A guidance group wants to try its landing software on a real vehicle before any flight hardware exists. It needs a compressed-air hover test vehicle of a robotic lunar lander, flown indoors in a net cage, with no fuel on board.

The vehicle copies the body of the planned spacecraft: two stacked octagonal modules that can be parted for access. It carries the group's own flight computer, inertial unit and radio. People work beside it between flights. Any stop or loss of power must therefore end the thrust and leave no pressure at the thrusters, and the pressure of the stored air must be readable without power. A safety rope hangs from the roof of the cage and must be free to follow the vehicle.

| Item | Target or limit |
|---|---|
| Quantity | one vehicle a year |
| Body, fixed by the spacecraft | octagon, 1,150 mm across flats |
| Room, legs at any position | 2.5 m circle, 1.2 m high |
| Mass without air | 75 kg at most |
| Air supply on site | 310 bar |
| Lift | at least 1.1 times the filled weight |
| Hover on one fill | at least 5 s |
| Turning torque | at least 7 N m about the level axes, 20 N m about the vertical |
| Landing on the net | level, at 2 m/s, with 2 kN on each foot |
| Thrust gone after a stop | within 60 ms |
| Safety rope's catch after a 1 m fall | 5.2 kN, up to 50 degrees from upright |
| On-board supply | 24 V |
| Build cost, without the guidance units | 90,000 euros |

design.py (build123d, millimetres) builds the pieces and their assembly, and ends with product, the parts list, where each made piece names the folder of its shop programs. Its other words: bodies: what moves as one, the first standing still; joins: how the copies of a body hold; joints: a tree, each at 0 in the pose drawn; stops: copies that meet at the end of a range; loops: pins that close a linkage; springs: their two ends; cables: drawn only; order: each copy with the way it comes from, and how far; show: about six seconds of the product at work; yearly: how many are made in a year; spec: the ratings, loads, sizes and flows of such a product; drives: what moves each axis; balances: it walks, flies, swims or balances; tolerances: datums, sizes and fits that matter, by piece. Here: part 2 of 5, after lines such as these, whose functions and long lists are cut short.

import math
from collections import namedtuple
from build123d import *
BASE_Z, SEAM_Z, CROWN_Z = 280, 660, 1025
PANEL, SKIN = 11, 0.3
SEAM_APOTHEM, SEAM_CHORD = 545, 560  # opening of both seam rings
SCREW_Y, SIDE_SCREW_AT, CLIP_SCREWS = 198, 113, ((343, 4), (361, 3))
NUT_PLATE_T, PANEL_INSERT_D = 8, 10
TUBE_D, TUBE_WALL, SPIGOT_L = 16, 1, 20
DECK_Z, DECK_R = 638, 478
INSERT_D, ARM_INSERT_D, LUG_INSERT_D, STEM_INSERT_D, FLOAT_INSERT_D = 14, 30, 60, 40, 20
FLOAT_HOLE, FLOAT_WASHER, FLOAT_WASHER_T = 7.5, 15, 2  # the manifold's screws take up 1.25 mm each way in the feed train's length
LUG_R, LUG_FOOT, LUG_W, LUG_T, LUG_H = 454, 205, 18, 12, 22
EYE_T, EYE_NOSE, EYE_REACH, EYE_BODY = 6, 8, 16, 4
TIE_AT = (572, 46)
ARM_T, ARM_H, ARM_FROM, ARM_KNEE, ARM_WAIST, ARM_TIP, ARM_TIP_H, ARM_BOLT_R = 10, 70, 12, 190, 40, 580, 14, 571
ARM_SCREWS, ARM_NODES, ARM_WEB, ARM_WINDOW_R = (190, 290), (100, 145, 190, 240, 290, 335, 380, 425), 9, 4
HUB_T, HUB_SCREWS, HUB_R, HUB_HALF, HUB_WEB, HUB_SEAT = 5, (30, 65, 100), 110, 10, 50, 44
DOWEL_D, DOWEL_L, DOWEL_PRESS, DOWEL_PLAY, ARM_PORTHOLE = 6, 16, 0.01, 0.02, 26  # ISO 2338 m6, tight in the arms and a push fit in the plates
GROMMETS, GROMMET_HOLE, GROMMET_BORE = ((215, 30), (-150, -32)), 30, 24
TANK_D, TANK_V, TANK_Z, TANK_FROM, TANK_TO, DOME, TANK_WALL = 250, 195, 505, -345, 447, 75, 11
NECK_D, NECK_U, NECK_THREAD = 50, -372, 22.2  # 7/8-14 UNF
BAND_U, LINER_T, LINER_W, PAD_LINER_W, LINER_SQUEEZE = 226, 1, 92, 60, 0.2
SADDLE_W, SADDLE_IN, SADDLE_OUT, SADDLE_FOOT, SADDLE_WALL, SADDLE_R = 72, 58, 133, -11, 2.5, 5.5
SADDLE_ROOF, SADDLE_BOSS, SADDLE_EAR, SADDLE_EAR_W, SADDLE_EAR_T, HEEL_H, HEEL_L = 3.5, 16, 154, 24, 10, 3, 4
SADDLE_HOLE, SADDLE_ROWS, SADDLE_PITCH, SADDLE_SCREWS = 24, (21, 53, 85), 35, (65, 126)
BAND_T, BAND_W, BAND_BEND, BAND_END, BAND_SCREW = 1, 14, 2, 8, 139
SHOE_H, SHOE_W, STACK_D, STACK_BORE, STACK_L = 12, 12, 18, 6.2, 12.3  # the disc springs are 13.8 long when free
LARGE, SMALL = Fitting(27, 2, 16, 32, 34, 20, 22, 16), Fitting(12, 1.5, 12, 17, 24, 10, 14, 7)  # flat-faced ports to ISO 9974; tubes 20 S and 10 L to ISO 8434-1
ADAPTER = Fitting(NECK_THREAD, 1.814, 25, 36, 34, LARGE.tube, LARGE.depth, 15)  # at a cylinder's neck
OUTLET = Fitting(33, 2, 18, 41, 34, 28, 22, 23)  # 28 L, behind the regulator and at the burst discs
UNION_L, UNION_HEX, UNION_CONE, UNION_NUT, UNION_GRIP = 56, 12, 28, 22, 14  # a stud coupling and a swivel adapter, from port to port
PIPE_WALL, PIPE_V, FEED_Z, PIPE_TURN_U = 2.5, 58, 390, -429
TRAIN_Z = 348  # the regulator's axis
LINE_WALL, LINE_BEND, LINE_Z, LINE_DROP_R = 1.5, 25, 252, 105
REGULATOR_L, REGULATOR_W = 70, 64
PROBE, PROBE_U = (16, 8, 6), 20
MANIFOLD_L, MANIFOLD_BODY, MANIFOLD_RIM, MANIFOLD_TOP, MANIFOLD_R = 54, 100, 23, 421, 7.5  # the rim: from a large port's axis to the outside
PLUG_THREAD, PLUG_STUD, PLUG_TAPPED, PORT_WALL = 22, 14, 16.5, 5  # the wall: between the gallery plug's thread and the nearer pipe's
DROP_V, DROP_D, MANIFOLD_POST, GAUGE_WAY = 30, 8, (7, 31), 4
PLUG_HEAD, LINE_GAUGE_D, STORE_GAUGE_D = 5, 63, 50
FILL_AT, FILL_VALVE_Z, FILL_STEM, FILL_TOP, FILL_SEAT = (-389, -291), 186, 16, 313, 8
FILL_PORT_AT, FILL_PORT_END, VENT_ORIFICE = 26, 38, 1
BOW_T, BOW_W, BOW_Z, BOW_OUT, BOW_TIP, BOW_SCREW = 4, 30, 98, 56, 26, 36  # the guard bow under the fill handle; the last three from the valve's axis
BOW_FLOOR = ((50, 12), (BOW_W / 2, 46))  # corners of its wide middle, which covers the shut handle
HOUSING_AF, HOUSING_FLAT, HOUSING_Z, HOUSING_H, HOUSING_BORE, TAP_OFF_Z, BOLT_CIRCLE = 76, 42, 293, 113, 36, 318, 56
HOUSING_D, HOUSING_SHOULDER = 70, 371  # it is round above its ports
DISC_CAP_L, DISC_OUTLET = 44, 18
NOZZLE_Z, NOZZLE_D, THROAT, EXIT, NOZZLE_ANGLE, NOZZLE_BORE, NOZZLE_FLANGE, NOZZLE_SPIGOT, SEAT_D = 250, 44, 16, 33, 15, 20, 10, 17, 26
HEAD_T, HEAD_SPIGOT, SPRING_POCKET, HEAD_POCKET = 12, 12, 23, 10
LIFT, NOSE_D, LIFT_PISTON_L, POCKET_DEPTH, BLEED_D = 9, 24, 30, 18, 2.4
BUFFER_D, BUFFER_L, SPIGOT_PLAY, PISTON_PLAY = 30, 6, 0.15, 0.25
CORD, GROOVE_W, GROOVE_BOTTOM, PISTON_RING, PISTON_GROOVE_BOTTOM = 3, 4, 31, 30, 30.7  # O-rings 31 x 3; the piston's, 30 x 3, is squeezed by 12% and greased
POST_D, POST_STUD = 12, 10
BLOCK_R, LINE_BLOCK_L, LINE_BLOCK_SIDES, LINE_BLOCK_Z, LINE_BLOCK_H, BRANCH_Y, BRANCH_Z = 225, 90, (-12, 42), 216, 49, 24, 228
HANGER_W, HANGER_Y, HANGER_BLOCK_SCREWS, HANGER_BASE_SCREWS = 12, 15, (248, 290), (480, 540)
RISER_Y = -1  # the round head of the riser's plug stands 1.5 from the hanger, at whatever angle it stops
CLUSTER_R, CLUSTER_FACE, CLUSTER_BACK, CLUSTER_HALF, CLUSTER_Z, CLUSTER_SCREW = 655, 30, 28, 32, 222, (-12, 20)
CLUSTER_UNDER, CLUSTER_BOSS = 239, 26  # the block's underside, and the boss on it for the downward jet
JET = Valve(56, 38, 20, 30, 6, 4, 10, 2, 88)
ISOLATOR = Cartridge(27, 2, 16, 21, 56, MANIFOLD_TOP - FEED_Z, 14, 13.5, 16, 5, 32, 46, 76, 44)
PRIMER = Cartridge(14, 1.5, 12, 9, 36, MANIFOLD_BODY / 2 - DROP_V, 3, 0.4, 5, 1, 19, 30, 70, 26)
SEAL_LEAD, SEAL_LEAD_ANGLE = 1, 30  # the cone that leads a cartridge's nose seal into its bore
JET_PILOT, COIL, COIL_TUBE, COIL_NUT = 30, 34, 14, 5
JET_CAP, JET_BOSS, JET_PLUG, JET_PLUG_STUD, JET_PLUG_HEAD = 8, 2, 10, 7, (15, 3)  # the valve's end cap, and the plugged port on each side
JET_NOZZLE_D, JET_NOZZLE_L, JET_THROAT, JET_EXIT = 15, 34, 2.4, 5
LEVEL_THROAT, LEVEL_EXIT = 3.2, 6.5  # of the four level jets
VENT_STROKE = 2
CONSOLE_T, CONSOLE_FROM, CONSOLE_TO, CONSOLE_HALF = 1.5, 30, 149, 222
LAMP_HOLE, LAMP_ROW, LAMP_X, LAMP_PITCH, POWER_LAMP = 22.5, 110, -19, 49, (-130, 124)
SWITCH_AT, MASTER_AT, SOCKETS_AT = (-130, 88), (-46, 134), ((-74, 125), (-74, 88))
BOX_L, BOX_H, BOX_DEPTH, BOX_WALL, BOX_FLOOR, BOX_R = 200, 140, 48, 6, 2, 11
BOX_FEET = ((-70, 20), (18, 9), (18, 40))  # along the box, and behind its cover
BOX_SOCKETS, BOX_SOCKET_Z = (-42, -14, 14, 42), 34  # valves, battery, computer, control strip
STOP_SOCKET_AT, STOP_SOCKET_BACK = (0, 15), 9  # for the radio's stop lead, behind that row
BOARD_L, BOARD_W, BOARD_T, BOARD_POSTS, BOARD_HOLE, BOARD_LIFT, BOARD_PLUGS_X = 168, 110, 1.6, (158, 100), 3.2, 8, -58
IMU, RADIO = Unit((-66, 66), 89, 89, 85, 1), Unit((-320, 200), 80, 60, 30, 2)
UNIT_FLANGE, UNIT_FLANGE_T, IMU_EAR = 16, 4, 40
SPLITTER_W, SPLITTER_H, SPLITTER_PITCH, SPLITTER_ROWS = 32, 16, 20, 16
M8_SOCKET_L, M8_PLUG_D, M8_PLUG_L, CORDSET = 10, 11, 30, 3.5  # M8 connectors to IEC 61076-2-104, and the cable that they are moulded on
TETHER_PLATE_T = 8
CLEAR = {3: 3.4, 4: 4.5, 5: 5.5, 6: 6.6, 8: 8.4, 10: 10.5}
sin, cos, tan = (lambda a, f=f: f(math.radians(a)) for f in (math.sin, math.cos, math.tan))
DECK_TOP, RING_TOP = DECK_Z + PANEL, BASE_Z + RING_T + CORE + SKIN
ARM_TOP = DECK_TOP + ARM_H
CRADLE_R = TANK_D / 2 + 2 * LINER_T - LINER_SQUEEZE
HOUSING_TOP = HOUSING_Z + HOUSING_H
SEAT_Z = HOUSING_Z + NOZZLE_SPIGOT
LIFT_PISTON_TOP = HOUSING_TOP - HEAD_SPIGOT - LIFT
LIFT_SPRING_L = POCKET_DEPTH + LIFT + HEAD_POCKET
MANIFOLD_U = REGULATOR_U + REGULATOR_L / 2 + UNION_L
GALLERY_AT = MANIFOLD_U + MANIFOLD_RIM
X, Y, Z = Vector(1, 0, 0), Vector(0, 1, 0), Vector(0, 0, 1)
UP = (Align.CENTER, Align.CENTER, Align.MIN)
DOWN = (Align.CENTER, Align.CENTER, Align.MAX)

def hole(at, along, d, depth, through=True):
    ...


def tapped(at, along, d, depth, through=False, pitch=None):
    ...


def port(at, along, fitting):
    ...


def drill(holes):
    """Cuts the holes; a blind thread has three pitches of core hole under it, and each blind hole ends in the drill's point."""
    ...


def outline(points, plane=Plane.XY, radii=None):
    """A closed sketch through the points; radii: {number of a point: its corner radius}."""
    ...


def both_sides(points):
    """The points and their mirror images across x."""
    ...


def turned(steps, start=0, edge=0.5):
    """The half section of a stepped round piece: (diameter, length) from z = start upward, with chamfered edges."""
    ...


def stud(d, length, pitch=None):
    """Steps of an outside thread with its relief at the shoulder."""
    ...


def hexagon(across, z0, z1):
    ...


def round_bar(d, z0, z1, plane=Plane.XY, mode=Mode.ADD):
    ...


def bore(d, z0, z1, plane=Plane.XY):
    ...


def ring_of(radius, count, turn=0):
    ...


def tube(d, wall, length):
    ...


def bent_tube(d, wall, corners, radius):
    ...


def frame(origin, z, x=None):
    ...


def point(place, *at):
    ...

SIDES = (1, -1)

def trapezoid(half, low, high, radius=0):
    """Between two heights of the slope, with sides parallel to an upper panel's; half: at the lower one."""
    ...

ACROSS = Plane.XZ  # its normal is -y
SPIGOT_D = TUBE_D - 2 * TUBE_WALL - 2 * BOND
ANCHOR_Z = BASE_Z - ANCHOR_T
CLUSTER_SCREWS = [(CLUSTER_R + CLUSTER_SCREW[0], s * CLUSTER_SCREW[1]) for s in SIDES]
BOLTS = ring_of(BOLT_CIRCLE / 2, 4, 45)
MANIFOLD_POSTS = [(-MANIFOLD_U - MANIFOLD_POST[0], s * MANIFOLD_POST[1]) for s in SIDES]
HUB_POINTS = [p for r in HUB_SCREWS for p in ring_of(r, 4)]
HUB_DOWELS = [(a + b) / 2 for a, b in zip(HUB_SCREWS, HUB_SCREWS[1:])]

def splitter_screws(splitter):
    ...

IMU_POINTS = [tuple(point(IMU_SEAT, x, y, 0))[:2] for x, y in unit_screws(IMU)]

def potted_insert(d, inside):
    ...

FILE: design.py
def make_arm_insert():
    return potted_insert(ARM_INSERT_D, CLEAR[5])


def make_float_insert():
    return potted_insert(FLOAT_INSERT_D, FLOAT_HOLE)


def make_panel_insert():
    return potted_insert(PANEL_INSERT_D, CLEAR[4])


# Four arms and two hub plates make a cross that rests on the leg blocks. It takes the thrust and the tether at its middle, and the deck hangs under it.
# A landing at 10 g puts 1.4 kN on each tip, 95 MPa in the chords and 130 beside the dowels; full thrust lifts the hub by 0.5 mm and tilts the inertial unit by 0.04 degrees.
# Two dowels pass each chord's 7.5 kN to its plate without friction, at 133 MPa in shear and 125 in bearing on the thinner plate; the screws only hold the plates on.
# The dowel holes are drilled and reamed through plate and arm together, with the bare cross screwed up on the bench, and each arm is match-marked to both plates.
# The cross then comes apart: a piloted reamer opens the plates' holes to the push fit, and all dowel holes are masked for coating.
HUB_TOP, WAIST_TOP, LUG_SEAT = DECK_TOP + HUB_T, DECK_TOP + ARM_WAIST, 18
ARM_HOLES = [tapped((r, 0, z), way, 5, 10.5) for radii, z, way in ((HUB_SCREWS, HUB_TOP, Z), (ARM_SCREWS, DECK_TOP, Z), (HUB_SCREWS, ARM_TOP, -Z)) for r in radii]
ARM_HOLES += [hole((LUG_R, 0, WAIST_TOP), -Z, CLEAR[5], ARM_WAIST), hole((ARM_BOLT_R, 0, SEAM_Z + ARM_TIP_H), -Z, CLEAR[5], ARM_TIP_H)]
ARM_DOWEL_HOLES = [hole((r, 0, z), way, DOWEL_D - DOWEL_PRESS, DOWEL_L - plate + 1, False) for z, way, plate in ((HUB_TOP, Z, HUB_T), (ARM_TOP, -Z, TETHER_PLATE_T)) for r in HUB_DOWELS]


def arm_windows():
    """The triangles between the chords and the diagonals, whose ends lie by turns on the lower and the upper chord; between the plates, portholes leave deep chords for the dowels."""
    top = lambda r: ARM_TOP - (ARM_H - ARM_WAIST) * max(r - ARM_KNEE, 0) / (LUG_R - LUG_SEAT - ARM_KNEE)
    nodes = [(r, top(r) - ARM_WEB / 2 if k % 2 else (HUB_TOP if r < HUB_R else DECK_TOP) + ARM_WEB / 2) for k, r in enumerate(ARM_NODES)]
    with BuildSketch() as sketch:
        for corners in zip(nodes, nodes[1:], nodes[2:]):
            add(offset(outline(corners), -ARM_WEB / 2, kind=Kind.INTERSECTION, mode=Mode.PRIVATE))
        fillet(sketch.vertices(), ARM_WINDOW_R)
        with Locations([(r, (HUB_TOP + ARM_TOP) / 2) for r in HUB_SCREWS]):
            Circle(ARM_PORTHOLE / 2)
    return Plane.XZ.location * sketch.sketch


def make_deck_arm():
    side = [(ARM_FROM, HUB_TOP), (HUB_R + 1, HUB_TOP), (HUB_R + 1 + HUB_T, DECK_TOP), (DECK_R + 10, DECK_TOP), (SEAM_APOTHEM, SEAM_Z), (ARM_TIP, SEAM_Z), (ARM_TIP, SEAM_Z + ARM_TIP_H),
            (2 * ARM_BOLT_R - ARM_TIP, SEAM_Z + ARM_TIP_H), (LUG_R + LUG_SEAT, WAIST_TOP), (LUG_R - LUG_SEAT, WAIST_TOP), (ARM_KNEE, ARM_TOP), (ARM_FROM, ARM_TOP)]
    with BuildPart() as part:
        extrude(outline(side, Plane.XZ, {1: 2, 4: 20, 7: 20, 9: 20}), ARM_T / 2, both=True)
        extrude(arm_windows(), ARM_T, both=True, mode=Mode.SUBTRACT)
        drill(ARM_HOLES + ARM_DOWEL_HOLES)
    return part.part


def hub_outline(seat=False):
    """A cross with a web in each quarter; seat: the second quarter is filled out for the inertial unit."""
    points = []
    for k in range(4):
        web = [(HUB_R, HUB_SEAT), (HUB_SEAT, HUB_R)] if seat and k == 1 else [(HUB_R, HUB_HALF), (HUB_WEB, HUB_HALF), (HUB_HALF, HUB_WEB), (HUB_HALF, HUB_R)]
        points += [tuple(point(Rot(0, 0, 90 * k), x, y, 0))[:2] for x, y in web]
    return outline(points, radii=dict.fromkeys(range(len(points)), 6))


def plate_holes(points, thickness):
    return [hole((x, y, thickness), -Z, CLEAR[5], thickness) for x, y in points]


def dowel_holes(thickness):
    return [hole((x, y, thickness), -Z, DOWEL_D + DOWEL_PLAY, thickness) for r in HUB_DOWELS for x, y in ring_of(r, 4)]


HUB_PLATE_HOLES = plate_holes(HUB_POINTS + BOLTS + IMU_POINTS, HUB_T)


def make_hub_plate():  # the inertial unit stands on it, low enough for the tether to swing over it
    with BuildPart() as part:
        extrude(hub_outline(True), HUB_T)
        bore(IMU_EAR, 0, HUB_T, Plane((*(0.8 * c for c in IMU.at), 0)))
        drill(HUB_PLATE_HOLES + dowel_holes(HUB_T))
    return part.part


LUG_HOLES = [tapped((0, 0, 0), Z, 5, 10.5), tapped((LUG_T / 2, 0, LUG_H), -X, 5, LUG_T, True)]


def make_strut_lug():
    top = LUG_H + LUG_W / 2
    with BuildPart() as part:
        extrude(outline([(-LUG_W / 2, 0), (LUG_W / 2, 0), (LUG_W / 2, top), (-LUG_W / 2, top)], Plane.YZ, {2: 8, 3: 8}), LUG_T / 2, both=True)
        drill(LUG_HOLES)
    return part.part


EYE_HOLE = hole((EYE_T / 2, 0, 0), -X, CLEAR[5], EYE_T)


def make_strut_eye():
    with BuildPart() as part:
        revolve(turned([(TUBE_D, EYE_NOSE + EYE_REACH + EYE_BODY), (SPIGOT_D, SPIGOT_L)], -EYE_NOSE))
        with Locations([(s * (EYE_T + TUBE_D) / 2, 0, EYE_REACH) for s in SIDES]):
            Box(TUBE_D, TUBE_D, EYE_NOSE + EYE_REACH, align=DOWN, mode=Mode.SUBTRACT)
        drill([EYE_HOLE])
    return part.part


def diagonal_ends(side):
    r = LUG_R + (LUG_T + EYE_T) / 2
    return Vector(r, 0, DECK_Z - LUG_H), Vector(r, side * LUG_FOOT, RING_TOP + LUG_H)


TIE_ENDS = Vector(*TIE_AT, ANCHOR_Z - EYE_T / 2), Vector(*TIE_AT[::-1], ANCHOR_Z - EYE_T / 2)
EYE_L = EYE_REACH + EYE_BODY
DIAGONAL_L = (diagonal_ends(1)[1] - diagonal_ends(1)[0]).length - 2 * EYE_L
TIE_L = (TIE_ENDS[1] - TIE_ENDS[0]).length - 2 * EYE_L


def make_diagonal_tube():
    return tube(TUBE_D, TUBE_WALL, DIAGONAL_L)


def make_tie_tube():
    return tube(TUBE_D, TUBE_WALL, TIE_L)


def make_grommet():
    with BuildPart() as part:
        revolve(turned([(GROMMET_HOLE + 5, 2), (GROMMET_HOLE, PANEL), (GROMMET_HOLE + 5, 2)], -2))
        bore(GROMMET_BORE, -2, PANEL + 2)
    return part.part


# ================================================================ air store
def vessel(inset):
    r, deep, neck, base = TANK_D / 2 - inset, DOME - inset, TANK_FROM + DOME, TANK_TO - DOME
    with BuildSketch() as sketch:
        with Locations((neck, 0), (base, 0)):
            Ellipse(deep, r)
        add(outline([(neck, -r), (base, -r), (base, r), (neck, r)]))
        split(bisect_by=Plane.XZ, keep=Keep.BOTTOM)
    return sketch.sketch


def make_cylinder():
    with BuildPart() as part:
        revolve(vessel(0), Axis.X)
        round_bar(NECK_D, NECK_U, TANK_FROM + 5, Plane.YZ)
        revolve(vessel(TANK_WALL), Axis.X, mode=Mode.SUBTRACT)
        bore(NECK_THREAD, NECK_U, TANK_FROM + 2 * TANK_WALL, Plane.YZ)
    return part.part


LINER_ANGLE = 359  # the ends meet on top


def liner(radius, width):
    with BuildPart() as part:
        revolve(outline([(radius, -width / 2), (radius + LINER_T, -width / 2), (radius + LINER_T, width / 2), (radius, width / 2)], Plane.XZ), Axis.Z, LINER_ANGLE)
    return part.part


def make_cylinder_liner():
    return liner(TANK_D / 2, LINER_W)


def make_band_liner():
    return liner(TANK_D / 2 + LINER_T, PAD_LINER_W)


SADDLE_TOP = DECK_Z - TANK_Z
SADDLE_HOLES = [hole((SADDLE_OUT, y, s * SADDLE_PITCH / 2), -X, SADDLE_HOLE, SADDLE_OUT - math.sqrt(CRADLE_R ** 2 - (y + SADDLE_HOLE / 2) ** 2)) for y in SADDLE_ROWS for s in SIDES]
SADDLE_HOLES += [tapped((x, SADDLE_TOP, 0), -Y, 5, 11) for x in SADDLE_SCREWS] + [tapped((BAND_SCREW, SADDLE_FOOT, 0), Y, 6, SADDLE_EAR_T + 2, True)]
EAR_TOP = SADDLE_FOOT - HEEL_H


def saddle_pocket(bosses):
    """The way of the cutter's middle, grown by its radius. The bosses for the two screws are only as wide as the ear."""
    right, top, under = SADDLE_OUT - SADDLE_WALL - SADDLE_R, SADDLE_TOP - SADDLE_ROOF - SADDLE_R, SADDLE_TOP - SADDLE_BOSS - SADDLE_R
    left, boss = SADDLE_SCREWS[0] + 5 + SADDLE_R if bosses else SADDLE_IN + SADDLE_WALL + SADDLE_R, SADDLE_SCREWS[1] - 5 - SADDLE_R
    corner = [(right, under), (boss, under), (boss, top)] if bosses else [(right, top)]
    with BuildSketch() as sketch:
        add(outline([(left, 0), (right, 0), *corner, (left, top)]))
        Circle(CRADLE_R + SADDLE_WALL + SADDLE_R, mode=Mode.SUBTRACT)
        offset(amount=SADDLE_R)
    return sketch.sketch


def make_saddle():
    """One side of a cylinder's cradle, about the cylinder's axis: x outward, y up. The band's shoe rocks on the heel at the tip of its ear."""
    ledge, heel = SADDLE_FOOT + SADDLE_EAR_T, SADDLE_EAR - HEEL_L
    ear = [(SADDLE_OUT - 1, SADDLE_FOOT), (heel - 2 * HEEL_H, SADDLE_FOOT), (heel, EAR_TOP), (SADDLE_EAR, EAR_TOP), (SADDLE_EAR, ledge), (SADDLE_OUT, ledge),
           (SADDLE_OUT, ledge + SADDLE_R + 1), (SADDLE_OUT - 1, ledge + SADDLE_R + 1)]
    with BuildPart() as part:
        with BuildSketch():
            add(outline([(SADDLE_IN, SADDLE_FOOT), (SADDLE_OUT, SADDLE_FOOT), (SADDLE_OUT, SADDLE_TOP), (SADDLE_IN, SADDLE_TOP)]))
            Circle(CRADLE_R, mode=Mode.SUBTRACT)
        extrude(amount=SADDLE_W / 2, both=True)
        extrude(outline(ear, radii={1: SADDLE_R, 5: SADDLE_R}), SADDLE_EAR_W / 2, both=True)
        extrude(saddle_pocket(True), SADDLE_W / 2, both=True, mode=Mode.SUBTRACT)
        for side in SIDES:
            extrude(Pos(0, 0, side * SADDLE_EAR_W / 2) * saddle_pocket(False), SADDLE_W / 2, dir=Z * side, mode=Mode.SUBTRACT)
        drill(SADDLE_HOLES)
    return part.part


SHOE_TOP, KNEE_Y = EAR_TOP - BAND_T, EAR_TOP - BAND_T - BAND_BEND
KNEE_X = (CRADLE_R + BAND_T + BAND_BEND) / cos(BAND_END) + KNEE_Y * tan(BAND_END)  # the middle of the bend at the band's ear
SHOE_HOLE = hole((BAND_SCREW, SHOE_TOP, 0), -Y, CLEAR[6], SHOE_H)


def make_band_shoe():  # backs the band's ear right into its bend
    nose, low = KNEE_X - BAND_BEND + 0.3, SHOE_TOP - SHOE_H
    with BuildPart() as part:
        extrude(outline([(nose, SHOE_TOP), (nose, low), (SADDLE_EAR, low), (SADDLE_EAR, SHOE_TOP)], radii={0: BAND_BEND + 0.3, 1: 4, 2: 1, 3: 1}), SHOE_W / 2, both=True)
        drill([SHOE_HOLE])
    return part.part


# The screw is set to squeeze the stack by 1.5 mm on the empty cylinder: 1.3 kN, or 670 N in the band. Filling swells the cylinder by 1.2 mm,
# which squeezes it 0.8 mm further: 1.75 kN, 920 N in the band and 100 MPa in the shoe.
def make_band_spring():
    return tube(STACK_D, (STACK_D - STACK_BORE) / 2, STACK_L)

def make_band():
    """Under the cylinder, about its axis: x outward, y up. It leaves the cylinder BAND_END degrees under the middle."""
    out, knee = Vector(cos(BAND_END), -sin(BAND_END)), Vector(KNEE_X, KNEE_Y)
    with BuildPart() as part:
        with BuildSketch():
            with BuildLine():
                ends = []
                for r, bend in ((CRADLE_R, BAND_BEND + BAND_T), (CRADLE_R + BAND_T, BAND_BEND)):
                    RadiusArc((0, -r), out * r, -r)
                    Line(out * r, knee - out * bend)
                    RadiusArc(knee - out * bend, knee + Y * bend, bend)
                    ends.append(Line(knee + Y * bend, (SADDLE_EAR, knee.Y + bend)) @ 1)
                Line(*ends)
                mirror(about=Plane.YZ)
            make_face()
        extrude(amount=BAND_W / 2, both=True)
        drill([hole((s * BAND_SCREW, EAR_TOP, 0), -Y, CLEAR[6], BAND_T) for s in SIDES])
    return part.part


def fitting(size):
    """A compression fitting: its stud points down from the port's face."""
    with BuildPart() as part:
        round_bar(size.thread, -size.stud, 0)
        hexagon(size.hexagon, 0, size.length * 0.3)
        round_bar(size.hexagon - 4, 0, size.length)
        hexagon(size.hexagon, size.length * 0.45, size.length - 2)
        bore(size.bore, -size.stud, size.length)
        bore(size.tube, size.length - size.depth, size.length)
    return part.part


def nipple(size, length):
    with BuildPart() as part:
        round_bar(size.thread, -size.stud, length + size.stud)
        hexagon(size.hexagon, 0, length)
        bore(size.bore, -size.stud, length + size.stud)
    return part.part


def union_thread(size):
    return {20: 30, 28: 36}[size.tube]


def coupling(size):
    """The half of a union that has the cone; its stud points down from the port's face."""
    with BuildPart() as part:
        round_bar(size.thread, -size.stud, 0)
        hexagon(size.hexagon, 0, UNION_HEX)
        round_bar(union_thread(size), UNION_HEX, UNION_CONE)
        bore(size.bore, -size.stud, UNION_CONE)
    return part.part


UNION_MOUTH = UNION_L - UNION_CONE + UNION_GRIP


def swivel_adapter(size):
    """The half of a union that has the captive nut, which lets the unit on it be turned upright, and drawn off straight."""
    with BuildPart() as part:
        round_bar(size.thread, -size.stud, 0)
        hexagon(size.hexagon, 0, UNION_HEX)
        round_bar(size.tube, UNION_HEX, UNION_MOUTH - UNION_NUT)
        hexagon(union_thread(size) + 5 + (size is LARGE), UNION_MOUTH - UNION_NUT, UNION_MOUTH)
        bore(size.bore, -size.stud, UNION_MOUTH)
        bore(union_thread(size), UNION_MOUTH - UNION_GRIP, UNION_MOUTH)
    return part.part


def seated(size):
    """From a port's face to the end of the tube in its fitting."""
    return size.length - size.depth


PIPE_SPAN = math.hypot(TANK_V - PIPE_V, TANK_Z - FEED_Z)
PIPE_NECK, PIPE_RETURN = NECK_U - seated(ADAPTER) - PIPE_TURN_U, -MANIFOLD_U - MANIFOLD_L - seated(LARGE) - PIPE_TURN_U


def make_feed_pipe():
    with BuildPart() as part:
        with BuildLine() as way:
            Line((PIPE_NECK, 0), (0, 0))
            ThreePointArc((0, 0), (-PIPE_SPAN / 2, PIPE_SPAN / 2), (0, PIPE_SPAN))
            Line((0, PIPE_SPAN), (PIPE_RETURN, PIPE_SPAN))
        with BuildSketch(Plane.YZ.offset(PIPE_NECK)):
            Circle(LARGE.tube / 2)
            Circle(LARGE.tube / 2 - PIPE_WALL, mode=Mode.SUBTRACT)
        sweep(path=way.line)
    return part.part


# Both feed pipes open into the gallery. From there the isolation valve leads down to the outlet, and two drops lead to the fill port and to the priming valve, which leads to the outlet too.
# The store's gauge hangs on the fill port's drop, with no valve between it and the cylinders; it is read through the two windows at the neck end.
BLIND_WING, PLUG_WING = PIPE_V + MANIFOLD_RIM, PIPE_V + LARGE.thread / 2 + PORT_WALL + PLUG_TAPPED
GALLERY_MOUTH, SENSOR_PORT, OUTLET_PORT = (GALLERY_AT, -PLUG_WING, FEED_Z), (MANIFOLD_U, -PIPE_V, FEED_Z), (MANIFOLD_U, 0, TRAIN_Z)
GAUGE_PORT, TO_GALLERY = (MANIFOLD_U + MANIFOLD_L, DROP_V, TRAIN_Z), MANIFOLD_L - MANIFOLD_RIM
FILL_PORT, PRIMER_PORT = ((GALLERY_AT, s * MANIFOLD_BODY / 2, TRAIN_Z) for s in SIDES)
ISOLATOR_PORT, *DROP_PORTS = ((GALLERY_AT, v, MANIFOLD_TOP) for v in (0, DROP_V, -DROP_V))
PIPE_PORTS = [(MANIFOLD_U + MANIFOLD_L, -v * PIPE_V, FEED_Z) for v in SIDES]
NOSE_BORES = [hole(ISOLATOR_PORT, -Z, ISOLATOR.nose, MANIFOLD_TOP - TRAIN_Z, False), hole(PRIMER_PORT, Y, PRIMER.nose, MANIFOLD_BODY / 2 - 5, False)]  # reamed, for the cartridges' seals
CAVITIES = list(zip((ISOLATOR, PRIMER), NOSE_BORES))
MANIFOLD_HOLES = [hole(GALLERY_MOUTH, Y, PLUG_THREAD - 1.5, PLUG_WING + PIPE_V + 4, False), tapped(GALLERY_MOUTH, Y, PLUG_THREAD, PLUG_TAPPED, pitch=1.5)]
for at, way, deep in (OUTLET_PORT, X, MANIFOLD_RIM + 8), *((at, -X, TO_GALLERY) for at in PIPE_PORTS):
    MANIFOLD_HOLES += [hole(at, way, LARGE.thread - LARGE.pitch, deep, False), port(at, way, LARGE)]
for at in DROP_PORTS:
    MANIFOLD_HOLES += [hole(at, -Z, DROP_D, MANIFOLD_TOP - TRAIN_Z, False), port(at, -Z, SMALL)]
MANIFOLD_HOLES += [port(FILL_PORT, -Y, SMALL), port(SENSOR_PORT, X, SMALL), port(GAUGE_PORT, -X, SMALL), hole(GAUGE_PORT, -X, GAUGE_WAY, TO_GALLERY, False)]
MANIFOLD_HOLES += [tapped((-u, v, MANIFOLD_TOP), -Z, 6, 11.5) for u, v in MANIFOLD_POSTS]


def cavity_holes(size, nose_bore):
    """A cartridge's chamber and thread. The chamber runs 2 mm or more past the hole that feeds it, so the nose seal passes that edge without touching it."""
    return [hole(nose_bore.at, nose_bore.along, size.thread - size.pitch, size.chamber, False), port(nose_bore.at, nose_bore.along, size)]


def seal_mouth(size):
    """The depth at which the lead-in ends and the sealing bore begins."""
    return size.chamber + ((size.thread - size.pitch - size.nose) / 2 - SEAL_LEAD) / tan(59) + SEAL_LEAD / tan(SEAL_LEAD_ANGLE)


def make_manifold():  # 9.5 mm of wall round each large port: 64 MPa at 310 bar, in an alloy that does not crack by stress corrosion
    body, low, high = MANIFOLD_BODY / 2, FEED_Z - MANIFOLD_RIM, FEED_Z + MANIFOLD_RIM
    half = lambda wing: [(body, TRAIN_Z - MANIFOLD_RIM), (body, low), (wing, low), (wing, high), (body + 8, high), (body - 4, MANIFOLD_TOP)]
    radii = {k: r for n, r in enumerate((10, MANIFOLD_R, 6, 6, MANIFOLD_R, 6)) for k in (n, 11 - n)}
    with BuildPart() as part:
        extrude(outline([*half(BLIND_WING), *((-y, z) for y, z in reversed(half(PLUG_WING)))], Plane.YZ.offset(MANIFOLD_U), radii), MANIFOLD_L)
        drill(MANIFOLD_HOLES + NOSE_BORES)
        for size, nose_bore in CAVITIES:
            drill(cavity_holes(size, nose_bore))
            with Locations(frame(nose_bore.at + nose_bore.along * seal_mouth(size), -nose_bore.along)):
                Cone(size.nose / 2, size.nose / 2 + 1.5 * SEAL_LEAD, 1.5 * SEAL_LEAD / tan(SEAL_LEAD_ANGLE), align=UP, mode=Mode.SUBTRACT)
    return part.part


def port_plug(thread, length, head, high, key):
    """A screw plug with a round head and a hexagon socket."""
    with BuildPart() as part:
        revolve(turned([(thread, length), (head, high)], -length))
        socket(high, high - 0.8 * key, key)
    return part.part


def make_regulator():
    with BuildPart() as part:
        Box(REGULATOR_L, REGULATOR_W, 48)
        revolve(outline([(0, 24), (35, 24), (35, 44), (32, 44), (32, 76), (0, 76)], Plane.XZ, {4: 22}))
        hexagon(17, 76, 90)
        bore(OUTLET.bore, -REGULATOR_L / 2, 0, Plane.YZ)
        bore(LARGE.bore, 0, REGULATOR_L / 2, Plane.YZ)
        for side, size in zip(SIDES, (LARGE, OUTLET)):
            bore(size.thread, REGULATOR_L / 2 - size.stud - 3, REGULATOR_L / 2, Plane((0, 0, 0), z_dir=X * side))
    return part.part


def seat_height(valve):
    return valve.bore + 2


def valve_ways(valve, size):
    """A poppet valve's passages: in at -x, up into the chamber, down through the seat, out at +x."""
    floor, riser = seat_height(valve), -(valve.seat + valve.bore) / 2 - 3
    for side in SIDES:
        bore(size.thread, valve.length / 2 - size.stud - 2, valve.length / 2, Plane((0, 0, 0), z_dir=X * side))
    bore(valve.bore, -valve.length / 2, riser, Plane.YZ)
    bore(valve.bore - 0.5, -valve.bore / 2, floor + 1, Plane((riser, 0, 0)))
    bore(valve.bore - 2 * riser + 1, floor, floor + valve.bore)
    bore(valve.seat - 0.5, -valve.bore / 2, floor + 1)
    bore(valve.bore, 0, valve.length / 2, Plane.YZ)
    bore(valve.poppet + 0.1, floor, valve.top - 8)


def poppet(valve):
    with BuildPart() as part:
        round_bar(valve.poppet, seat_height(valve), valve.top - 8 - valve.stroke)
    return part.part


def m8_socket(place):
    """A bought unit's socket; z points out of the unit."""
    round_bar(8, -2, M8_SOCKET_L, Plane(place))


def coil_socket(width, height):
    return frame((width / 2, 0, height), X)


def cartridge_socket(size):
    return coil_socket(size.coil, size.top - 15)


def cartridge_seat(size):
    return -size.window_at - size.window / 2


def cartridge(size):
    """A screw-in valve: in by the windows, down through the seat, out by the nose, which seals in its bore."""
    with BuildPart() as part:
        revolve(turned([(size.nose, size.length - size.stud), (size.thread, size.stud + 20), (size.coil, size.top - 20)], -size.length, 1))
        hexagon(size.hexagon, 0, UNION_HEX)
        m8_socket(cartridge_socket(size))
        bore(size.poppet + 0.1, cartridge_seat(size), size.top - 8)
        bore(size.window, -size.nose, size.nose, Plane((0, 0, -size.window_at), z_dir=Y))
        bore(size.seat, -size.length, cartridge_seat(size) + 1)
        bore(size.poppet - 2, -size.length, cartridge_seat(size) - 2)
    return part.part


def cartridge_poppet(size):
    with BuildPart() as part:
        round_bar(size.poppet, cartridge_seat(size), size.top - 8 - size.stroke)
    return part.part


FILL_LINE = [(-GALLERY_AT, -MANIFOLD_BODY / 2 - seated(SMALL), TRAIN_Z), (-GALLERY_AT, FILL_AT[1], TRAIN_Z), (*FILL_AT, TRAIN_Z), (*FILL_AT, FILL_TOP - FILL_SEAT)]


def make_fill_line():
    return bent_tube(SMALL.tube, LINE_WALL, FILL_LINE, LINE_BEND)


FILL_PLUG_D = 14


def make_fill_valve():
    """A three-way plug valve: its stem rises through the base ring and ends in a 10 L cone; the fill coupling goes on +x, outboard, and the vent diffuser on -x."""
    ring, top = BASE_Z - FILL_VALVE_Z, FILL_TOP - FILL_VALVE_Z
    with BuildPart() as part:
        with BuildSketch(Plane.XY.offset(-16)):
            RectangleRounded(36, 32, 4)
        extrude(amount=50)
        round_bar(FILL_STEM, -FILL_PORT_END, FILL_PORT_END, Plane.YZ)
        hexagon(24, 34, 52)
        round_bar(FILL_STEM, 34, top)
        hexagon(24, ring - 10, ring)
        round_bar(22, -24, -16)
        bore(SMALL.bore, -FILL_PORT_END, FILL_PORT_END, Plane.YZ)
        bore(SMALL.bore, 0, top)
        bore(SMALL.tube, top - FILL_SEAT, top)
        bore(FILL_PLUG_D + 0.06, -24, 12)
        bore(FILL_PLUG_D + 3.06, -14, -10)
    return part.part


FILL_GRIP, COUPLING_L, DIFFUSER_L = FILL_PORT_END - FILL_PORT_AT, 34, 18


def valve_cap(steps, passage):
    """Screws onto an end of the fill valve, which stops at z = 0."""
    revolve(turned([(19, FILL_GRIP), *steps], -FILL_GRIP))
    hexagon(22, -FILL_GRIP, 2)
    bore(FILL_STEM, -FILL_GRIP, 0)
    bore(passage, 0, sum(length for _, length in steps) - 3)


def make_fill_union():  # its cutting ring grips the fill line against the 2.4 kN that push it out
    with BuildPart() as part:
        valve_cap([(17, 5)], SMALL.tube)
        bore(SMALL.tube, 0, 5)
    return part.part


def make_fill_coupling():  # all air is filtered here, at 10 g/s; the store cannot blow back through it, and its screw bleeds the hose before uncoupling
    with BuildPart() as part:
        valve_cap([(20, COUPLING_L - 14), (12, 14)], 4)
        round_bar(10, 9, 18, Plane((0, 0, 11), z_dir=X))
        bore(4, 0, COUPLING_L)
    return part.part


def make_vent_diffuser():  # passes 0.05 kg/s at 310 bar, by two opposed outlets, so it pushes the vehicle no way and blows past the hand
    with BuildPart() as part:
        valve_cap([(16, DIFFUSER_L)], VENT_ORIFICE)
        bore(6, -10, 10, Plane((0, 0, DIFFUSER_L - 6), z_dir=X))
    return part.part


def make_fill_handle():
    with BuildPart() as part:
        round_bar(FILL_PLUG_D, -32, 12)
        round_bar(FILL_PLUG_D + 3, -13.97, -10.03)
        round_bar(28, -56, -29)
        with BuildSketch(Plane.XY.offset(-76)):
            SlotOverall(92, 22)
        extrude(amount=26)
        fillet(part.edges().group_by(Axis.Z)[0], 5)
        bore(SMALL.bore - 1, -3, 12)
        bore(SMALL.bore - 1, 0, FILL_PLUG_D, ACROSS)
    return part.part


BOW_HOLES = [tapped((0, side * BOW_SCREW, BASE_Z), -Z, 5, BOW_T, True) for side in SIDES]


def make_guard_bow():  # keeps the net off the fill handle, which a hand still reaches from outboard
    inner, top, under = BOW_OUT - BOW_T, BOW_Z + BOW_T, BASE_Z - BOW_T
    half = [(0, BOW_Z), (BOW_OUT, BOW_Z), (BOW_OUT, BASE_Z), (BOW_TIP, BASE_Z), (BOW_TIP, under), (inner, under), (inner, top), (0, top)]
    (wide, near), (narrow, far) = BOW_FLOOR
    with BuildPart() as part:
        extrude(outline(half, Plane.YZ, {1: 2 * BOW_T, 2: 2 * BOW_T, 5: BOW_T, 6: BOW_T}), BOW_W / 2, both=True)
        mirror(about=Plane.XZ)
        extrude(outline(both_sides([(wide, near), (narrow, far), (-narrow, far), (-wide, near)]), Plane.XY.offset(BOW_Z), dict.fromkeys((0, 3, 4, 7), 8)), BOW_T)
        drill(BOW_HOLES)
    return part.part


# ================================================================ lift thruster
TAP_OFF_R = (HOUSING_AF + HOUSING_FLAT) / 2 * cos(45)
TAP_OFFS = [Vector(cos(a), sin(a), 0) for a in (45, 225)]
INLET_PORT, *DISC_PORTS = WIDE_PORTS = [port(way * HOUSING_AF / 2 + Z * TRAIN_Z, -way, OUTLET) for way in (X, Y, -Y)]
WIDE_CORE_L = 31
HOUSING_HOLES = []
for way in TAP_OFFS:
    HOUSING_HOLES += [hole(way * TAP_OFF_R + Z * TAP_OFF_Z, -way, SMALL.bore, TAP_OFF_R - HOUSING_BORE / 2 + 1), port(way * TAP_OFF_R + Z * TAP_OFF_Z, -way, SMALL)]
HOUSING_HOLES += [tapped((x, y, z), way, 6, 12) for x, y in BOLTS for z, way in ((HOUSING_Z, Z), (HOUSING_TOP, -Z))]
LEAD_IN = 1


def make_thruster_housing():
    a, b = HOUSING_AF / 2, HOUSING_FLAT / 2
    with BuildPart() as part:
        extrude(outline(both_sides([(a, b), (b, a), (-b, a), (-a, b)]), Plane.XY.offset(HOUSING_Z)), HOUSING_SHOULDER - HOUSING_Z)
        round_bar(HOUSING_D, HOUSING_SHOULDER, HOUSING_TOP)
        bore(HOUSING_BORE, HOUSING_Z, HOUSING_TOP)
        chamfer(part.edges(Select.LAST).filter_by(GeomType.CIRCLE), LEAD_IN)
        drill(HOUSING_HOLES + WIDE_PORTS + [hole(h.at, h.along, h.d - h.pitch, WIDE_CORE_L) for h in WIDE_PORTS])
    return part.part


# A regulator that sticks open passes 7.3 kg/s. Two discs of 23 mm, 830 mm2 together, pass that at 50 bar, and the way round the piston's nose adds 15,
# so the low side, all of which is rated 100 bar or more, rises little over their 65. The small relief valve takes only a creeping seat.
def make_burst_disc():  # its four outlets cancel each other's thrust
    with BuildPart() as part:
        revolve(turned([(OUTLET.thread, OUTLET.stud), (OUTLET.hexagon - 3, DISC_CAP_L)], -OUTLET.stud, 1))
        hexagon(OUTLET.hexagon, 0, UNION_HEX)
        bore(OUTLET.bore, -OUTLET.stud, UNION_HEX - 0.5)
        bore(OUTLET.thread - 1, UNION_HEX, DISC_CAP_L - 4)
        for way in (X, Y):
            bore(DISC_OUTLET, -OUTLET.hexagon, OUTLET.hexagon, Plane((0, 0, DISC_CAP_L - 7 - DISC_OUTLET / 2), z_dir=way))
    return part.part


def sealed(length, at, play=SPIGOT_PLAY, bottom=GROOVE_BOTTOM):
    """Steps of a spigot or piston in the housing's bore, with an O-ring groove that starts at "at"."""
    d = HOUSING_BORE - play
    return [(d, at), (bottom, GROOVE_W), (d, length - at - GROOVE_W)]


def flange_holes(top, thickness):
    return [hole((x, y, top), -Z, CLEAR[6], thickness) for x, y in BOLTS]


NOZZLE_GROOVE, HEAD_GROOVE, PISTON_GROOVE = 7, 4, 12
CONE_L = (EXIT - THROAT) / 2 / tan(NOZZLE_ANGLE)
THROAT_L = 3


def make_lift_nozzle():  # 1030 N and 1.8 kg/s, with 41 bar at the regulator and 36 behind the seat
    throat, neck = NOZZLE_Z + CONE_L, NOZZLE_Z + CONE_L + THROAT_L
    seat = SEAT_Z - (SEAT_D - NOZZLE_BORE) / 2
    way = [(0, NOZZLE_Z), (EXIT / 2, NOZZLE_Z), (THROAT / 2, throat), (THROAT / 2, neck), (NOZZLE_BORE / 2, neck + (NOZZLE_BORE - THROAT) / 2 / tan(59)),
           (NOZZLE_BORE / 2, seat), (SEAT_D / 2, SEAT_Z), (0, SEAT_Z)]
    with BuildPart() as part:
        revolve(turned([(NOZZLE_D, HOUSING_Z - NOZZLE_FLANGE - NOZZLE_Z), (HOUSING_D, NOZZLE_FLANGE), *sealed(NOZZLE_SPIGOT, NOZZLE_GROOVE)], NOZZLE_Z))
        revolve(outline(way, Plane.XZ), mode=Mode.SUBTRACT)
        drill(flange_holes(HOUSING_Z, NOZZLE_FLANGE))
    return part.part


PISTON_UNDER = LIFT_PISTON_TOP - LIFT_PISTON_L
PISTON_WELL = hole((0, 0, LIFT_PISTON_TOP), -Z, 10, LIFT_PISTON_L + 10, False)
BLEED = hole((NOSE_D / 2, 0, PISTON_UNDER - 6), -X, BLEED_D, NOSE_D / 2 - 5)
BREATHER = hole((BUFFER_D / 2, 0, LIFT_PISTON_TOP - BUFFER_L / 2), -X, 3, (BUFFER_D - SPRING_POCKET) / 2)  # lets the gas round the buffer while that lies on the head


# The priming valve fills an empty line at 31 bar/s, which the piston's back follows within 0.5 bar; it takes 2.7 bar to lift the piston against its spring.
# The isolation valve is opened only when the line's sensor reads 38 bar, so the thruster stays shut while the line is charged.
def make_lift_piston():  # gas that passes the bleed hole shuts it within 40 ms and holds its nose on the nozzle's cone
    shoulder, tip = SEAT_Z - (SEAT_D - NOSE_D) / 2, 3
    with BuildPart() as part:
        revolve(turned([*sealed(LIFT_PISTON_L - BUFFER_L, PISTON_GROOVE, PISTON_PLAY, PISTON_GROOVE_BOTTOM), (BUFFER_D, BUFFER_L)], PISTON_UNDER))
        revolve(outline([(0, shoulder - tip), (NOSE_D / 2 - tip, shoulder - tip), (NOSE_D / 2, shoulder), (NOSE_D / 2, PISTON_UNDER), (0, PISTON_UNDER)], Plane.XZ))
        bore(SPRING_POCKET, LIFT_PISTON_TOP - POCKET_DEPTH, LIFT_PISTON_TOP)
        drill([PISTON_WELL, BLEED, BREATHER])
    return part.part


LIFT_SPRING_D, LIFT_SPRING_WIRE, LIFT_SPRING_FREE = 22, 2.8, 49  # 150 N on the seat, against 35 N of drag from the greased O-ring


def make_lift_spring():
    return tube(LIFT_SPRING_D, LIFT_SPRING_WIRE, LIFT_SPRING_L)


PILOT_PORT = tapped((0, 0, HOUSING_TOP + HEAD_T), -Z, SMALL.thread, HEAD_T + HEAD_SPIGOT - HEAD_POCKET, True, SMALL.pitch)


def make_thruster_head():
    with BuildPart() as part:
        revolve(turned([*sealed(HEAD_SPIGOT, HEAD_GROOVE), (HOUSING_D, HEAD_T)], HOUSING_TOP - HEAD_SPIGOT))
        bore(SPRING_POCKET, HOUSING_TOP - HEAD_SPIGOT, HOUSING_TOP - HEAD_SPIGOT + HEAD_POCKET)
        drill([PILOT_PORT, *flange_holes(HOUSING_TOP + HEAD_T, HEAD_T)])
    return part.part


THRUST_POST_L, MANIFOLD_POST_L = DECK_Z - HOUSING_TOP - HEAD_T, DECK_Z - MANIFOLD_TOP


def post_holes(length):
    """The thread in its top, and a cross hole for a tommy bar."""
    return [tapped((0, 0, length), -Z, 5, 16), hole((POST_D / 2, 0, length - 45), -X, 4, POST_D)]


def post(length, tail):
    with BuildPart() as part:
        revolve(turned([*stud(6, tail), (POST_D, length)], -tail))
        drill(post_holes(length))
    return part.part


def make_thrust_post():
    return post(THRUST_POST_L, HEAD_T + POST_STUD)


def make_manifold_post():
    return post(MANIFOLD_POST_L, POST_STUD)


VENT_SEAT, VENT_POPPET, VENT_L = 4, 8, 105
VENT_SOCKET = coil_socket(COIL, VENT_L - 15)


def make_vent_valve():
    with BuildPart() as part:
        revolve(turned([(SMALL.thread, SMALL.stud), (16, 50), (COIL, VENT_L - 50)], -SMALL.stud, 1))
        hexagon(22, 0, 16)
        m8_socket(VENT_SOCKET)
        bore(4, -SMALL.stud, VENT_SEAT)
        bore(13, VENT_SEAT, VENT_SEAT + 7)
        bore(4, -12, 12, Plane((0, 0, VENT_SEAT + 3.5), z_dir=Y))
        bore(VENT_POPPET + 0.1, VENT_SEAT, VENT_L - 20)
    return part.part


def vent_poppet(lift):
    with BuildPart() as part:
        round_bar(VENT_POPPET, VENT_SEAT + lift, VENT_L - 20 - VENT_STROKE + lift)
    return part.part


def make_vent_poppet():
    return vent_poppet(0)


# The dump valve has the pilot valve's case, but its spring holds it open and its coil shuts it. Any stop, or a dead board or battery,
# empties all that lies behind the isolation valve in about a second, and a seat that creeps cannot charge the line.
def make_dump_poppet():
    return vent_poppet(VENT_STROKE)


# ================================================================ attitude jets; x is the distance from the vehicle's axis
INNER_LINE = [(TAP_OFF_R + seated(SMALL), 0, TAP_OFF_Z), (LINE_DROP_R, 0, TAP_OFF_Z), (LINE_DROP_R, 0, LINE_Z), (BLOCK_R - seated(SMALL), 0, LINE_Z)]
OUTER_LINE_AT = BLOCK_R + LINE_BLOCK_L + seated(SMALL)
OUTER_LINE_L = CLUSTER_R - CLUSTER_BACK - seated(SMALL) - OUTER_LINE_AT


def make_inner_line():
    return bent_tube(SMALL.tube, LINE_WALL, INNER_LINE, LINE_BEND)


def make_outer_line():
    return tube(SMALL.tube, LINE_WALL, OUTER_LINE_L)


BRANCH_X = BLOCK_R + 40
END_PORT, SIDE_PORT, RISER_PORT = (BLOCK_R, BRANCH_Y, BRANCH_Z), (BRANCH_X, LINE_BLOCK_SIDES[1], BRANCH_Z), (BRANCH_X, RISER_Y, LINE_BLOCK_Z + LINE_BLOCK_H)
LINE_BLOCK_HOLES = [hole((BLOCK_R, 0, LINE_Z), X, 10, LINE_BLOCK_L), port((BLOCK_R, 0, LINE_Z), X, SMALL), port((BLOCK_R + LINE_BLOCK_L, 0, LINE_Z), -X, SMALL),
                    hole(END_PORT, X, SMALL.bore, BRANCH_X - BLOCK_R + 4, False), port(END_PORT, X, SMALL), hole(SIDE_PORT, -Y, 8, LINE_BLOCK_SIDES[1] - RISER_Y + 2, False), port(SIDE_PORT, -Y, SMALL),
                    hole(RISER_PORT, -Z, SMALL.bore, RISER_PORT[2] - BRANCH_Z + 2, False), port(RISER_PORT, -Z, SMALL)]
LINE_BLOCK_HOLES += [hole((r, HANGER_Y, RISER_PORT[2]), -Z, CLEAR[5], LINE_BLOCK_H) for r in HANGER_BLOCK_SCREWS]


def make_line_block():
    near, far = LINE_BLOCK_SIDES
    plan = [(BLOCK_R, near), (BLOCK_R + LINE_BLOCK_L, near), (BLOCK_R + LINE_BLOCK_L, -near), (BRANCH_X + 16, far), (BLOCK_R, far)]
    with BuildPart() as part:
        extrude(outline(plan, Plane.XY.offset(LINE_BLOCK_Z), dict.fromkeys(range(5), 3)), LINE_BLOCK_H)
        drill(LINE_BLOCK_HOLES)
    return part.part


def other_hand(v):
    return Vector(v[0], -v[1], v[2])


GAUGE_BLOCK_HOLES = [h._replace(at=other_hand(tuple(h.at)), along=other_hand(tuple(h.along))) for h in LINE_BLOCK_HOLES]


def make_gauge_block():  # the line block's other hand, so that the gauge faces the front
    with BuildPart() as part:
        add(make_line_block())
        mirror(about=Plane.XZ, mode=Mode.REPLACE)
    return part.part


HANGER_Z = LINE_BLOCK_Z + LINE_BLOCK_H
HANGER_FROM, HANGER_TO, HANGER_H = HANGER_BLOCK_SCREWS[0] - 10, HANGER_BASE_SCREWS[1] + 10, BASE_Z - HANGER_Z
HANGER_HOLES = [tapped((r, 0, HANGER_Z), Z, 5, HANGER_H, True) for r in HANGER_BLOCK_SCREWS] + [hole((r, 0, HANGER_Z), Z, CLEAR[5], HANGER_H) for r in HANGER_BASE_SCREWS]


def make_block_hanger():  # carries a line block from the base, so that no tube bears its weight
    with BuildPart() as part:
        with Locations((HANGER_FROM, 0, HANGER_Z)):
            Box(HANGER_TO - HANGER_FROM, HANGER_W, HANGER_H, align=(Align.MIN, Align.CENTER, Align.MIN))
        drill(HANGER_HOLES)
    return part.part


JUNCTION = Vector(CLUSTER_R, 0, LINE_Z)
SPLAY = [Vector(cos(45), s * sin(45), 0) for s in SIDES]
JET_PORTS = [(way, CLUSTER_FACE) for way in SPLAY] + [(-Z, LINE_Z - CLUSTER_Z)]  # the way each faces, and its distance from the junction
CLUSTER_HOLES = [h for (way, reach), d in zip([(-X, CLUSTER_BACK), *JET_PORTS], (8, 6, 6.5, 7))
                 for h in (hole(JUNCTION + way * reach, -way, d, reach + 1, False), port(JUNCTION + way * reach, -way, SMALL))]
CLUSTER_HOLES += [tapped((x, y, ANCHOR_Z), -Z, 5, 9.5) for x, y in CLUSTER_SCREWS]


def make_cluster_block():
    tip = CLUSTER_R + CLUSTER_FACE / cos(45)
    plan = both_sides([(tip - 8, 8), (tip - CLUSTER_HALF - 2, CLUSTER_HALF + 2), (CLUSTER_R - CLUSTER_BACK, CLUSTER_HALF - 4)])
    with BuildPart() as part:
        extrude(outline(plan, Plane.XY.offset(CLUSTER_UNDER), dict.fromkeys(range(6), 2)), ANCHOR_Z - CLUSTER_UNDER)
        round_bar(CLUSTER_BOSS, CLUSTER_Z, CLUSTER_UNDER, Plane((CLUSTER_R, 0, 0)))
        drill(CLUSTER_HOLES)
    return part.part


COIL_AT = JET.above + JET_PILOT
JET_SOCKET = coil_socket(COIL, (COIL_AT + JET.top) / 2)
JET_SIDE_PORTS = [tapped(Y * side * (JET.width / 2 + JET_BOSS), -Y * side, JET_PLUG, JET_PLUG_STUD + 1, pitch=1) for side in SIDES]


def make_jet_valve():
    with BuildPart() as part:
        with Locations((0, 0, -JET.below)):
            Box(JET.length - 12, JET.width, JET.below + JET.above, align=UP)
        chamfer(part.edges().filter_by(Axis.Y), 4)
        round_bar(28, -JET.length / 2, JET.length / 2, Plane.YZ)
        round_bar(20, -JET.width / 2 - JET_BOSS, JET.width / 2 + JET_BOSS, ACROSS)
        with BuildSketch(Plane.XY.offset(-JET.below)):
            RectangleRounded(COIL, COIL, 3)
        extrude(amount=-JET_CAP)
        with BuildSketch(Plane.XY.offset(JET.above)):
            RectangleRounded(COIL, COIL, 3)
        extrude(amount=JET_PILOT)
        round_bar(COIL_TUBE, COIL_AT, JET.top + COIL_NUT)
        for h in JET_SIDE_PORTS:
            bore(h.d, 0, h.depth, Plane(h.at, z_dir=h.along))
        valve_ways(JET, SMALL)
    return part.part


def make_jet_coil():
    with BuildPart() as part:
        with BuildSketch(Plane.XY.offset(COIL_AT)):
            RectangleRounded(COIL, COIL, 5)
        extrude(amount=JET.top - COIL_AT)
        m8_socket(JET_SOCKET)
        bore(COIL_TUBE + 0.2, COIL_AT, JET.top)
    return part.part


JET_FLATS, JET_FLAT_L = 13, 8


def jet_nozzle(throat, mouth):
    """It goes in with thread sealant."""
    cone = JET_NOZZLE_L - (mouth - throat) / 2 / tan(NOZZLE_ANGLE)
    with BuildPart() as part:
        revolve(turned([*stud(SMALL.thread, SMALL.stud, SMALL.pitch), (JET_NOZZLE_D, JET_NOZZLE_L)], -SMALL.stud))
        revolve(outline([(0, 0), (throat / 2, 0), (throat / 2, cone), (mouth / 2, JET_NOZZLE_L), (0, JET_NOZZLE_L)], Plane.XZ), mode=Mode.SUBTRACT)
        drill([hole((0, 0, -SMALL.stud), Z, 6, SMALL.stud + cone - 4, False)])
        with Locations([(s * (JET_FLATS + JET_NOZZLE_D) / 2, 0, JET_NOZZLE_L) for s in SIDES]):
            Box(JET_NOZZLE_D, JET_NOZZLE_D, JET_FLAT_L, align=DOWN, mode=Mode.SUBTRACT)
    return part.part


def make_jet_nozzle():  # for a downward jet: 24 N, with 41 bar at the regulator
    return jet_nozzle(JET_THROAT, JET_EXIT)


def make_level_nozzle():  # 34 N, after the loss in the valve's seat and the line
    return jet_nozzle(LEVEL_THROAT, LEVEL_EXIT)


def port_instrument(steps):
    """A bought part that screws into a small port and closes it."""
    with BuildPart() as part:
        revolve(turned([(SMALL.thread, SMALL.stud), (16, 10), *steps], -SMALL.stud, 1))
        hexagon(19, 0, 10)
    return part.part


SENSOR_L = 70


def make_pressure_sensor():
    return port_instrument([(25, SENSOR_L - 15), (14, 5), (8, M8_SOCKET_L)])


def make_probe():
    with BuildPart() as part:
        Box(*PROBE, align=UP)
    return part.part


def make_relief_valve():
    return port_instrument([(22, 26), (14, 8)])


def dial_gauge(d, deep, steps):
    """Its dial lies back in the bezel, and is marked in so many steps over 270 degrees."""
    dial = deep + 22
    with BuildPart() as part:
        add(port_instrument([(16, 8), (d, deep), (d + 3, 6)]))
        bore(d - 4, dial, dial + 2)
        with Locations((0, 0, dial)), PolarLocations(d / 2 - 7, steps + 1, -135, 270, endpoint=True):
            Box(5, 0.8, 0.3, align=DOWN, mode=Mode.SUBTRACT)
    return part.part


def make_gauge():
    return dial_gauge(LINE_GAUGE_D, 24, 10)


def make_store_gauge():  # needs no power; no union is slackened until it reads nought and the vent is silent
    return dial_gauge(STORE_GAUGE_D, 18, 8)


# ================================================================ electrics
LAMPS = [POWER_LAMP] + [(LAMP_X + k * LAMP_PITCH, LAMP_ROW) for k in range(4)]
SOCKET_THREAD, SWITCH_THREAD, LAMP_THREAD = 16, 12, 22
MINIATURE = 0.5  # the master switch is half the arming switch's size

def make_control_strip():
    with BuildPart() as part:
        extrude(trapezoid(CONSOLE_HALF, CONSOLE_FROM, CONSOLE_TO, 4), CONSOLE_T)
        sizes = [(at, LAMP_HOLE) for at in LAMPS] + [(at, SOCKET_THREAD + 0.3) for at in SOCKETS_AT] + [(SWITCH_AT, SWITCH_THREAD + 0.3), (MASTER_AT, MINIATURE * SWITCH_THREAD + 0.3)]
        drill([hole((*at, CONSOLE_T), -Z, d, CONSOLE_T) for at, d in sizes + [((s * SCREW_Y, SIDE_SCREW_AT), CLEAR[4]) for s in SIDES]])
    return part.part


LAMP_BACK, SOCKET_BACK, SOCKET_FRONT, SWITCH_BACK, PLUG_L = 40, 18, 14, 30, 42


def make_lamp():
    with BuildPart() as part:
        revolve(outline([(0, -LAMP_BACK), (LAMP_THREAD / 2, -LAMP_BACK), (LAMP_THREAD / 2, 0), (15, 0), (15, 5), (13.5, 5), (13.5, 18), (0, 18)], Plane.XZ, {6: 10}))
    return part.part


def ring_nut(thread, across, height):
    with BuildPart() as part:
        hexagon(across, 0, height)
        bore(thread, 0, height)
    return part.part


def make_socket():
    with BuildPart() as part:
        round_bar(SOCKET_THREAD, -SOCKET_BACK, SOCKET_FRONT)
        hexagon(20, 0, 4)
    return part.part


def make_plug():
    with BuildPart() as part:
        revolve(turned([(23, 16), (19, 12), (12, PLUG_L - 32)], 4, 1))
        bore(SOCKET_THREAD, 4, SOCKET_FRONT)
    return part.part


def make_m8_plug():
    with BuildPart() as part:
        revolve(turned([(M8_PLUG_D, 10), (M8_PLUG_D - 1.5, 10), (6.5, M8_PLUG_L - 22)], 2))
        bore(8, 2, M8_SOCKET_L)
        bore(CORDSET + 0.1, M8_SOCKET_L, M8_PLUG_L)
    return part.part


def make_stop_socket():
    with BuildPart() as part:
        round_bar(8, -STOP_SOCKET_BACK, M8_SOCKET_L)
        hexagon(11, 0, 2)
    return part.part


def splitter_sockets(splitter):
    columns = splitter.ways // 2
    return [frame((SPLITTER_PITCH * (k - (columns - 1) / 2), s * SPLITTER_ROWS / 2, SPLITTER_H), Z) for s in SIDES for k in range(columns)]


def splitter_box(splitter):
    """A bought distribution box: a socket for each valve or sensor, and one moulded-in cable that leaves at +x."""
    with BuildPart() as part:
        with BuildSketch():
            RectangleRounded(splitter.length, SPLITTER_W, 5)
            with Locations(splitter_screws(splitter)):
                Circle(CLEAR[5] / 2, mode=Mode.SUBTRACT)
        extrude(amount=SPLITTER_H)
        for place in splitter_sockets(splitter):
            m8_socket(place)
    return part.part


SWITCH_PIVOT, SWITCH_THROW, MASTER_THROW = 6, 26, 13


def toggle_switch(size=1):
    with BuildPart() as part:
        Box(16 * size, 28 * size, SWITCH_BACK * size, align=DOWN)
        round_bar(SWITCH_THREAD * size, 0, SWITCH_PIVOT + 4 * size)
        with Locations((0, 0, SWITCH_PIVOT - 4 * size)):
            Box(5 * size + 0.1, 8.4 * size, 9, align=UP, mode=Mode.SUBTRACT)
        bore(2 * size + 0.06, -5 * size, 5 * size, Plane((0, 0, SWITCH_PIVOT), z_dir=X))
    return part.part


def toggle_lever(size=1):
    with BuildPart() as part:
        revolve(outline([(r * size, z * size) for r, z in ((0, -2), (2, -2), (2, 6), (2.5, 22), (0, 22))], Plane.XZ, {3: 2 * size}))
        round_bar(2 * size, -4.9 * size, 4.9 * size, Plane.YZ)
    return part.part


# The driver box is drawn lying open: x along it, y up, z from its back to its cover
COVER_SCREWS = [(x * (BOX_L - BOX_WALL) / 4, s * (BOX_H - BOX_WALL) / 2) for x in range(-2, 3) for s in SIDES] + [(s * (BOX_L - BOX_WALL) / 2, y * BOX_SOCKETS[2] * 2) for s in SIDES for y in SIDES]
BOARD_POINTS = [(x * BOARD_POSTS[0] / 2, y * BOARD_POSTS[1] / 2) for x in SIDES for y in SIDES]
BOX_HOLES = [tapped((x, y, BOX_DEPTH), -Z, 3, 7.5) for x, y in COVER_SCREWS]
BOX_HOLES += [tapped((u, -BOX_H / 2, BOX_DEPTH - v), Y, 5, BOX_WALL, True) for u, v in BOX_FEET]
BOX_HOLES += [tapped((-BOX_L / 2, y, BOX_SOCKET_Z), X, SOCKET_THREAD, BOX_WALL + 2, True, 1.5) for y in BOX_SOCKETS]
STOP_HOLE = tapped((-BOX_L / 2, *STOP_SOCKET_AT), X, 8, BOX_WALL, True, 1)
BOX_HOLES += [STOP_HOLE]
LEDGE_HOLES = [tapped((x, y, BOX_FLOOR + BOARD_LIFT), -Z, 3, 7.2) for x, y in BOARD_POINTS]


def make_driver_box():
    with BuildPart() as part:
        with BuildSketch():
            RectangleRounded(BOX_L, BOX_H, 3)
        extrude(amount=BOX_DEPTH)
        with BuildSketch(Plane.XY.offset(BOX_FLOOR + BOARD_LIFT)):
            RectangleRounded(BOX_L - 2 * BOX_WALL, BOX_H - 2 * BOX_WALL, BOX_R)
        extrude(amount=BOX_DEPTH, mode=Mode.SUBTRACT)
        with BuildSketch(Plane.XY.offset(BOX_FLOOR)) as well:  # leaves a ledge at each corner for the board
            Rectangle(BOX_L - 2 * BOX_WALL, BOARD_POSTS[1] - 8)
            Rectangle(BOARD_POSTS[0] - 8, BOX_H - 2 * BOX_WALL)
            fillet([v for v in well.vertices() if abs(v.X) > BOARD_POSTS[0] / 2 or abs(v.Y) > BOARD_POSTS[1] / 2], BOX_R)
        extrude(amount=BOARD_LIFT, mode=Mode.SUBTRACT)
        drill(BOX_HOLES + LEDGE_HOLES)
    return part.part
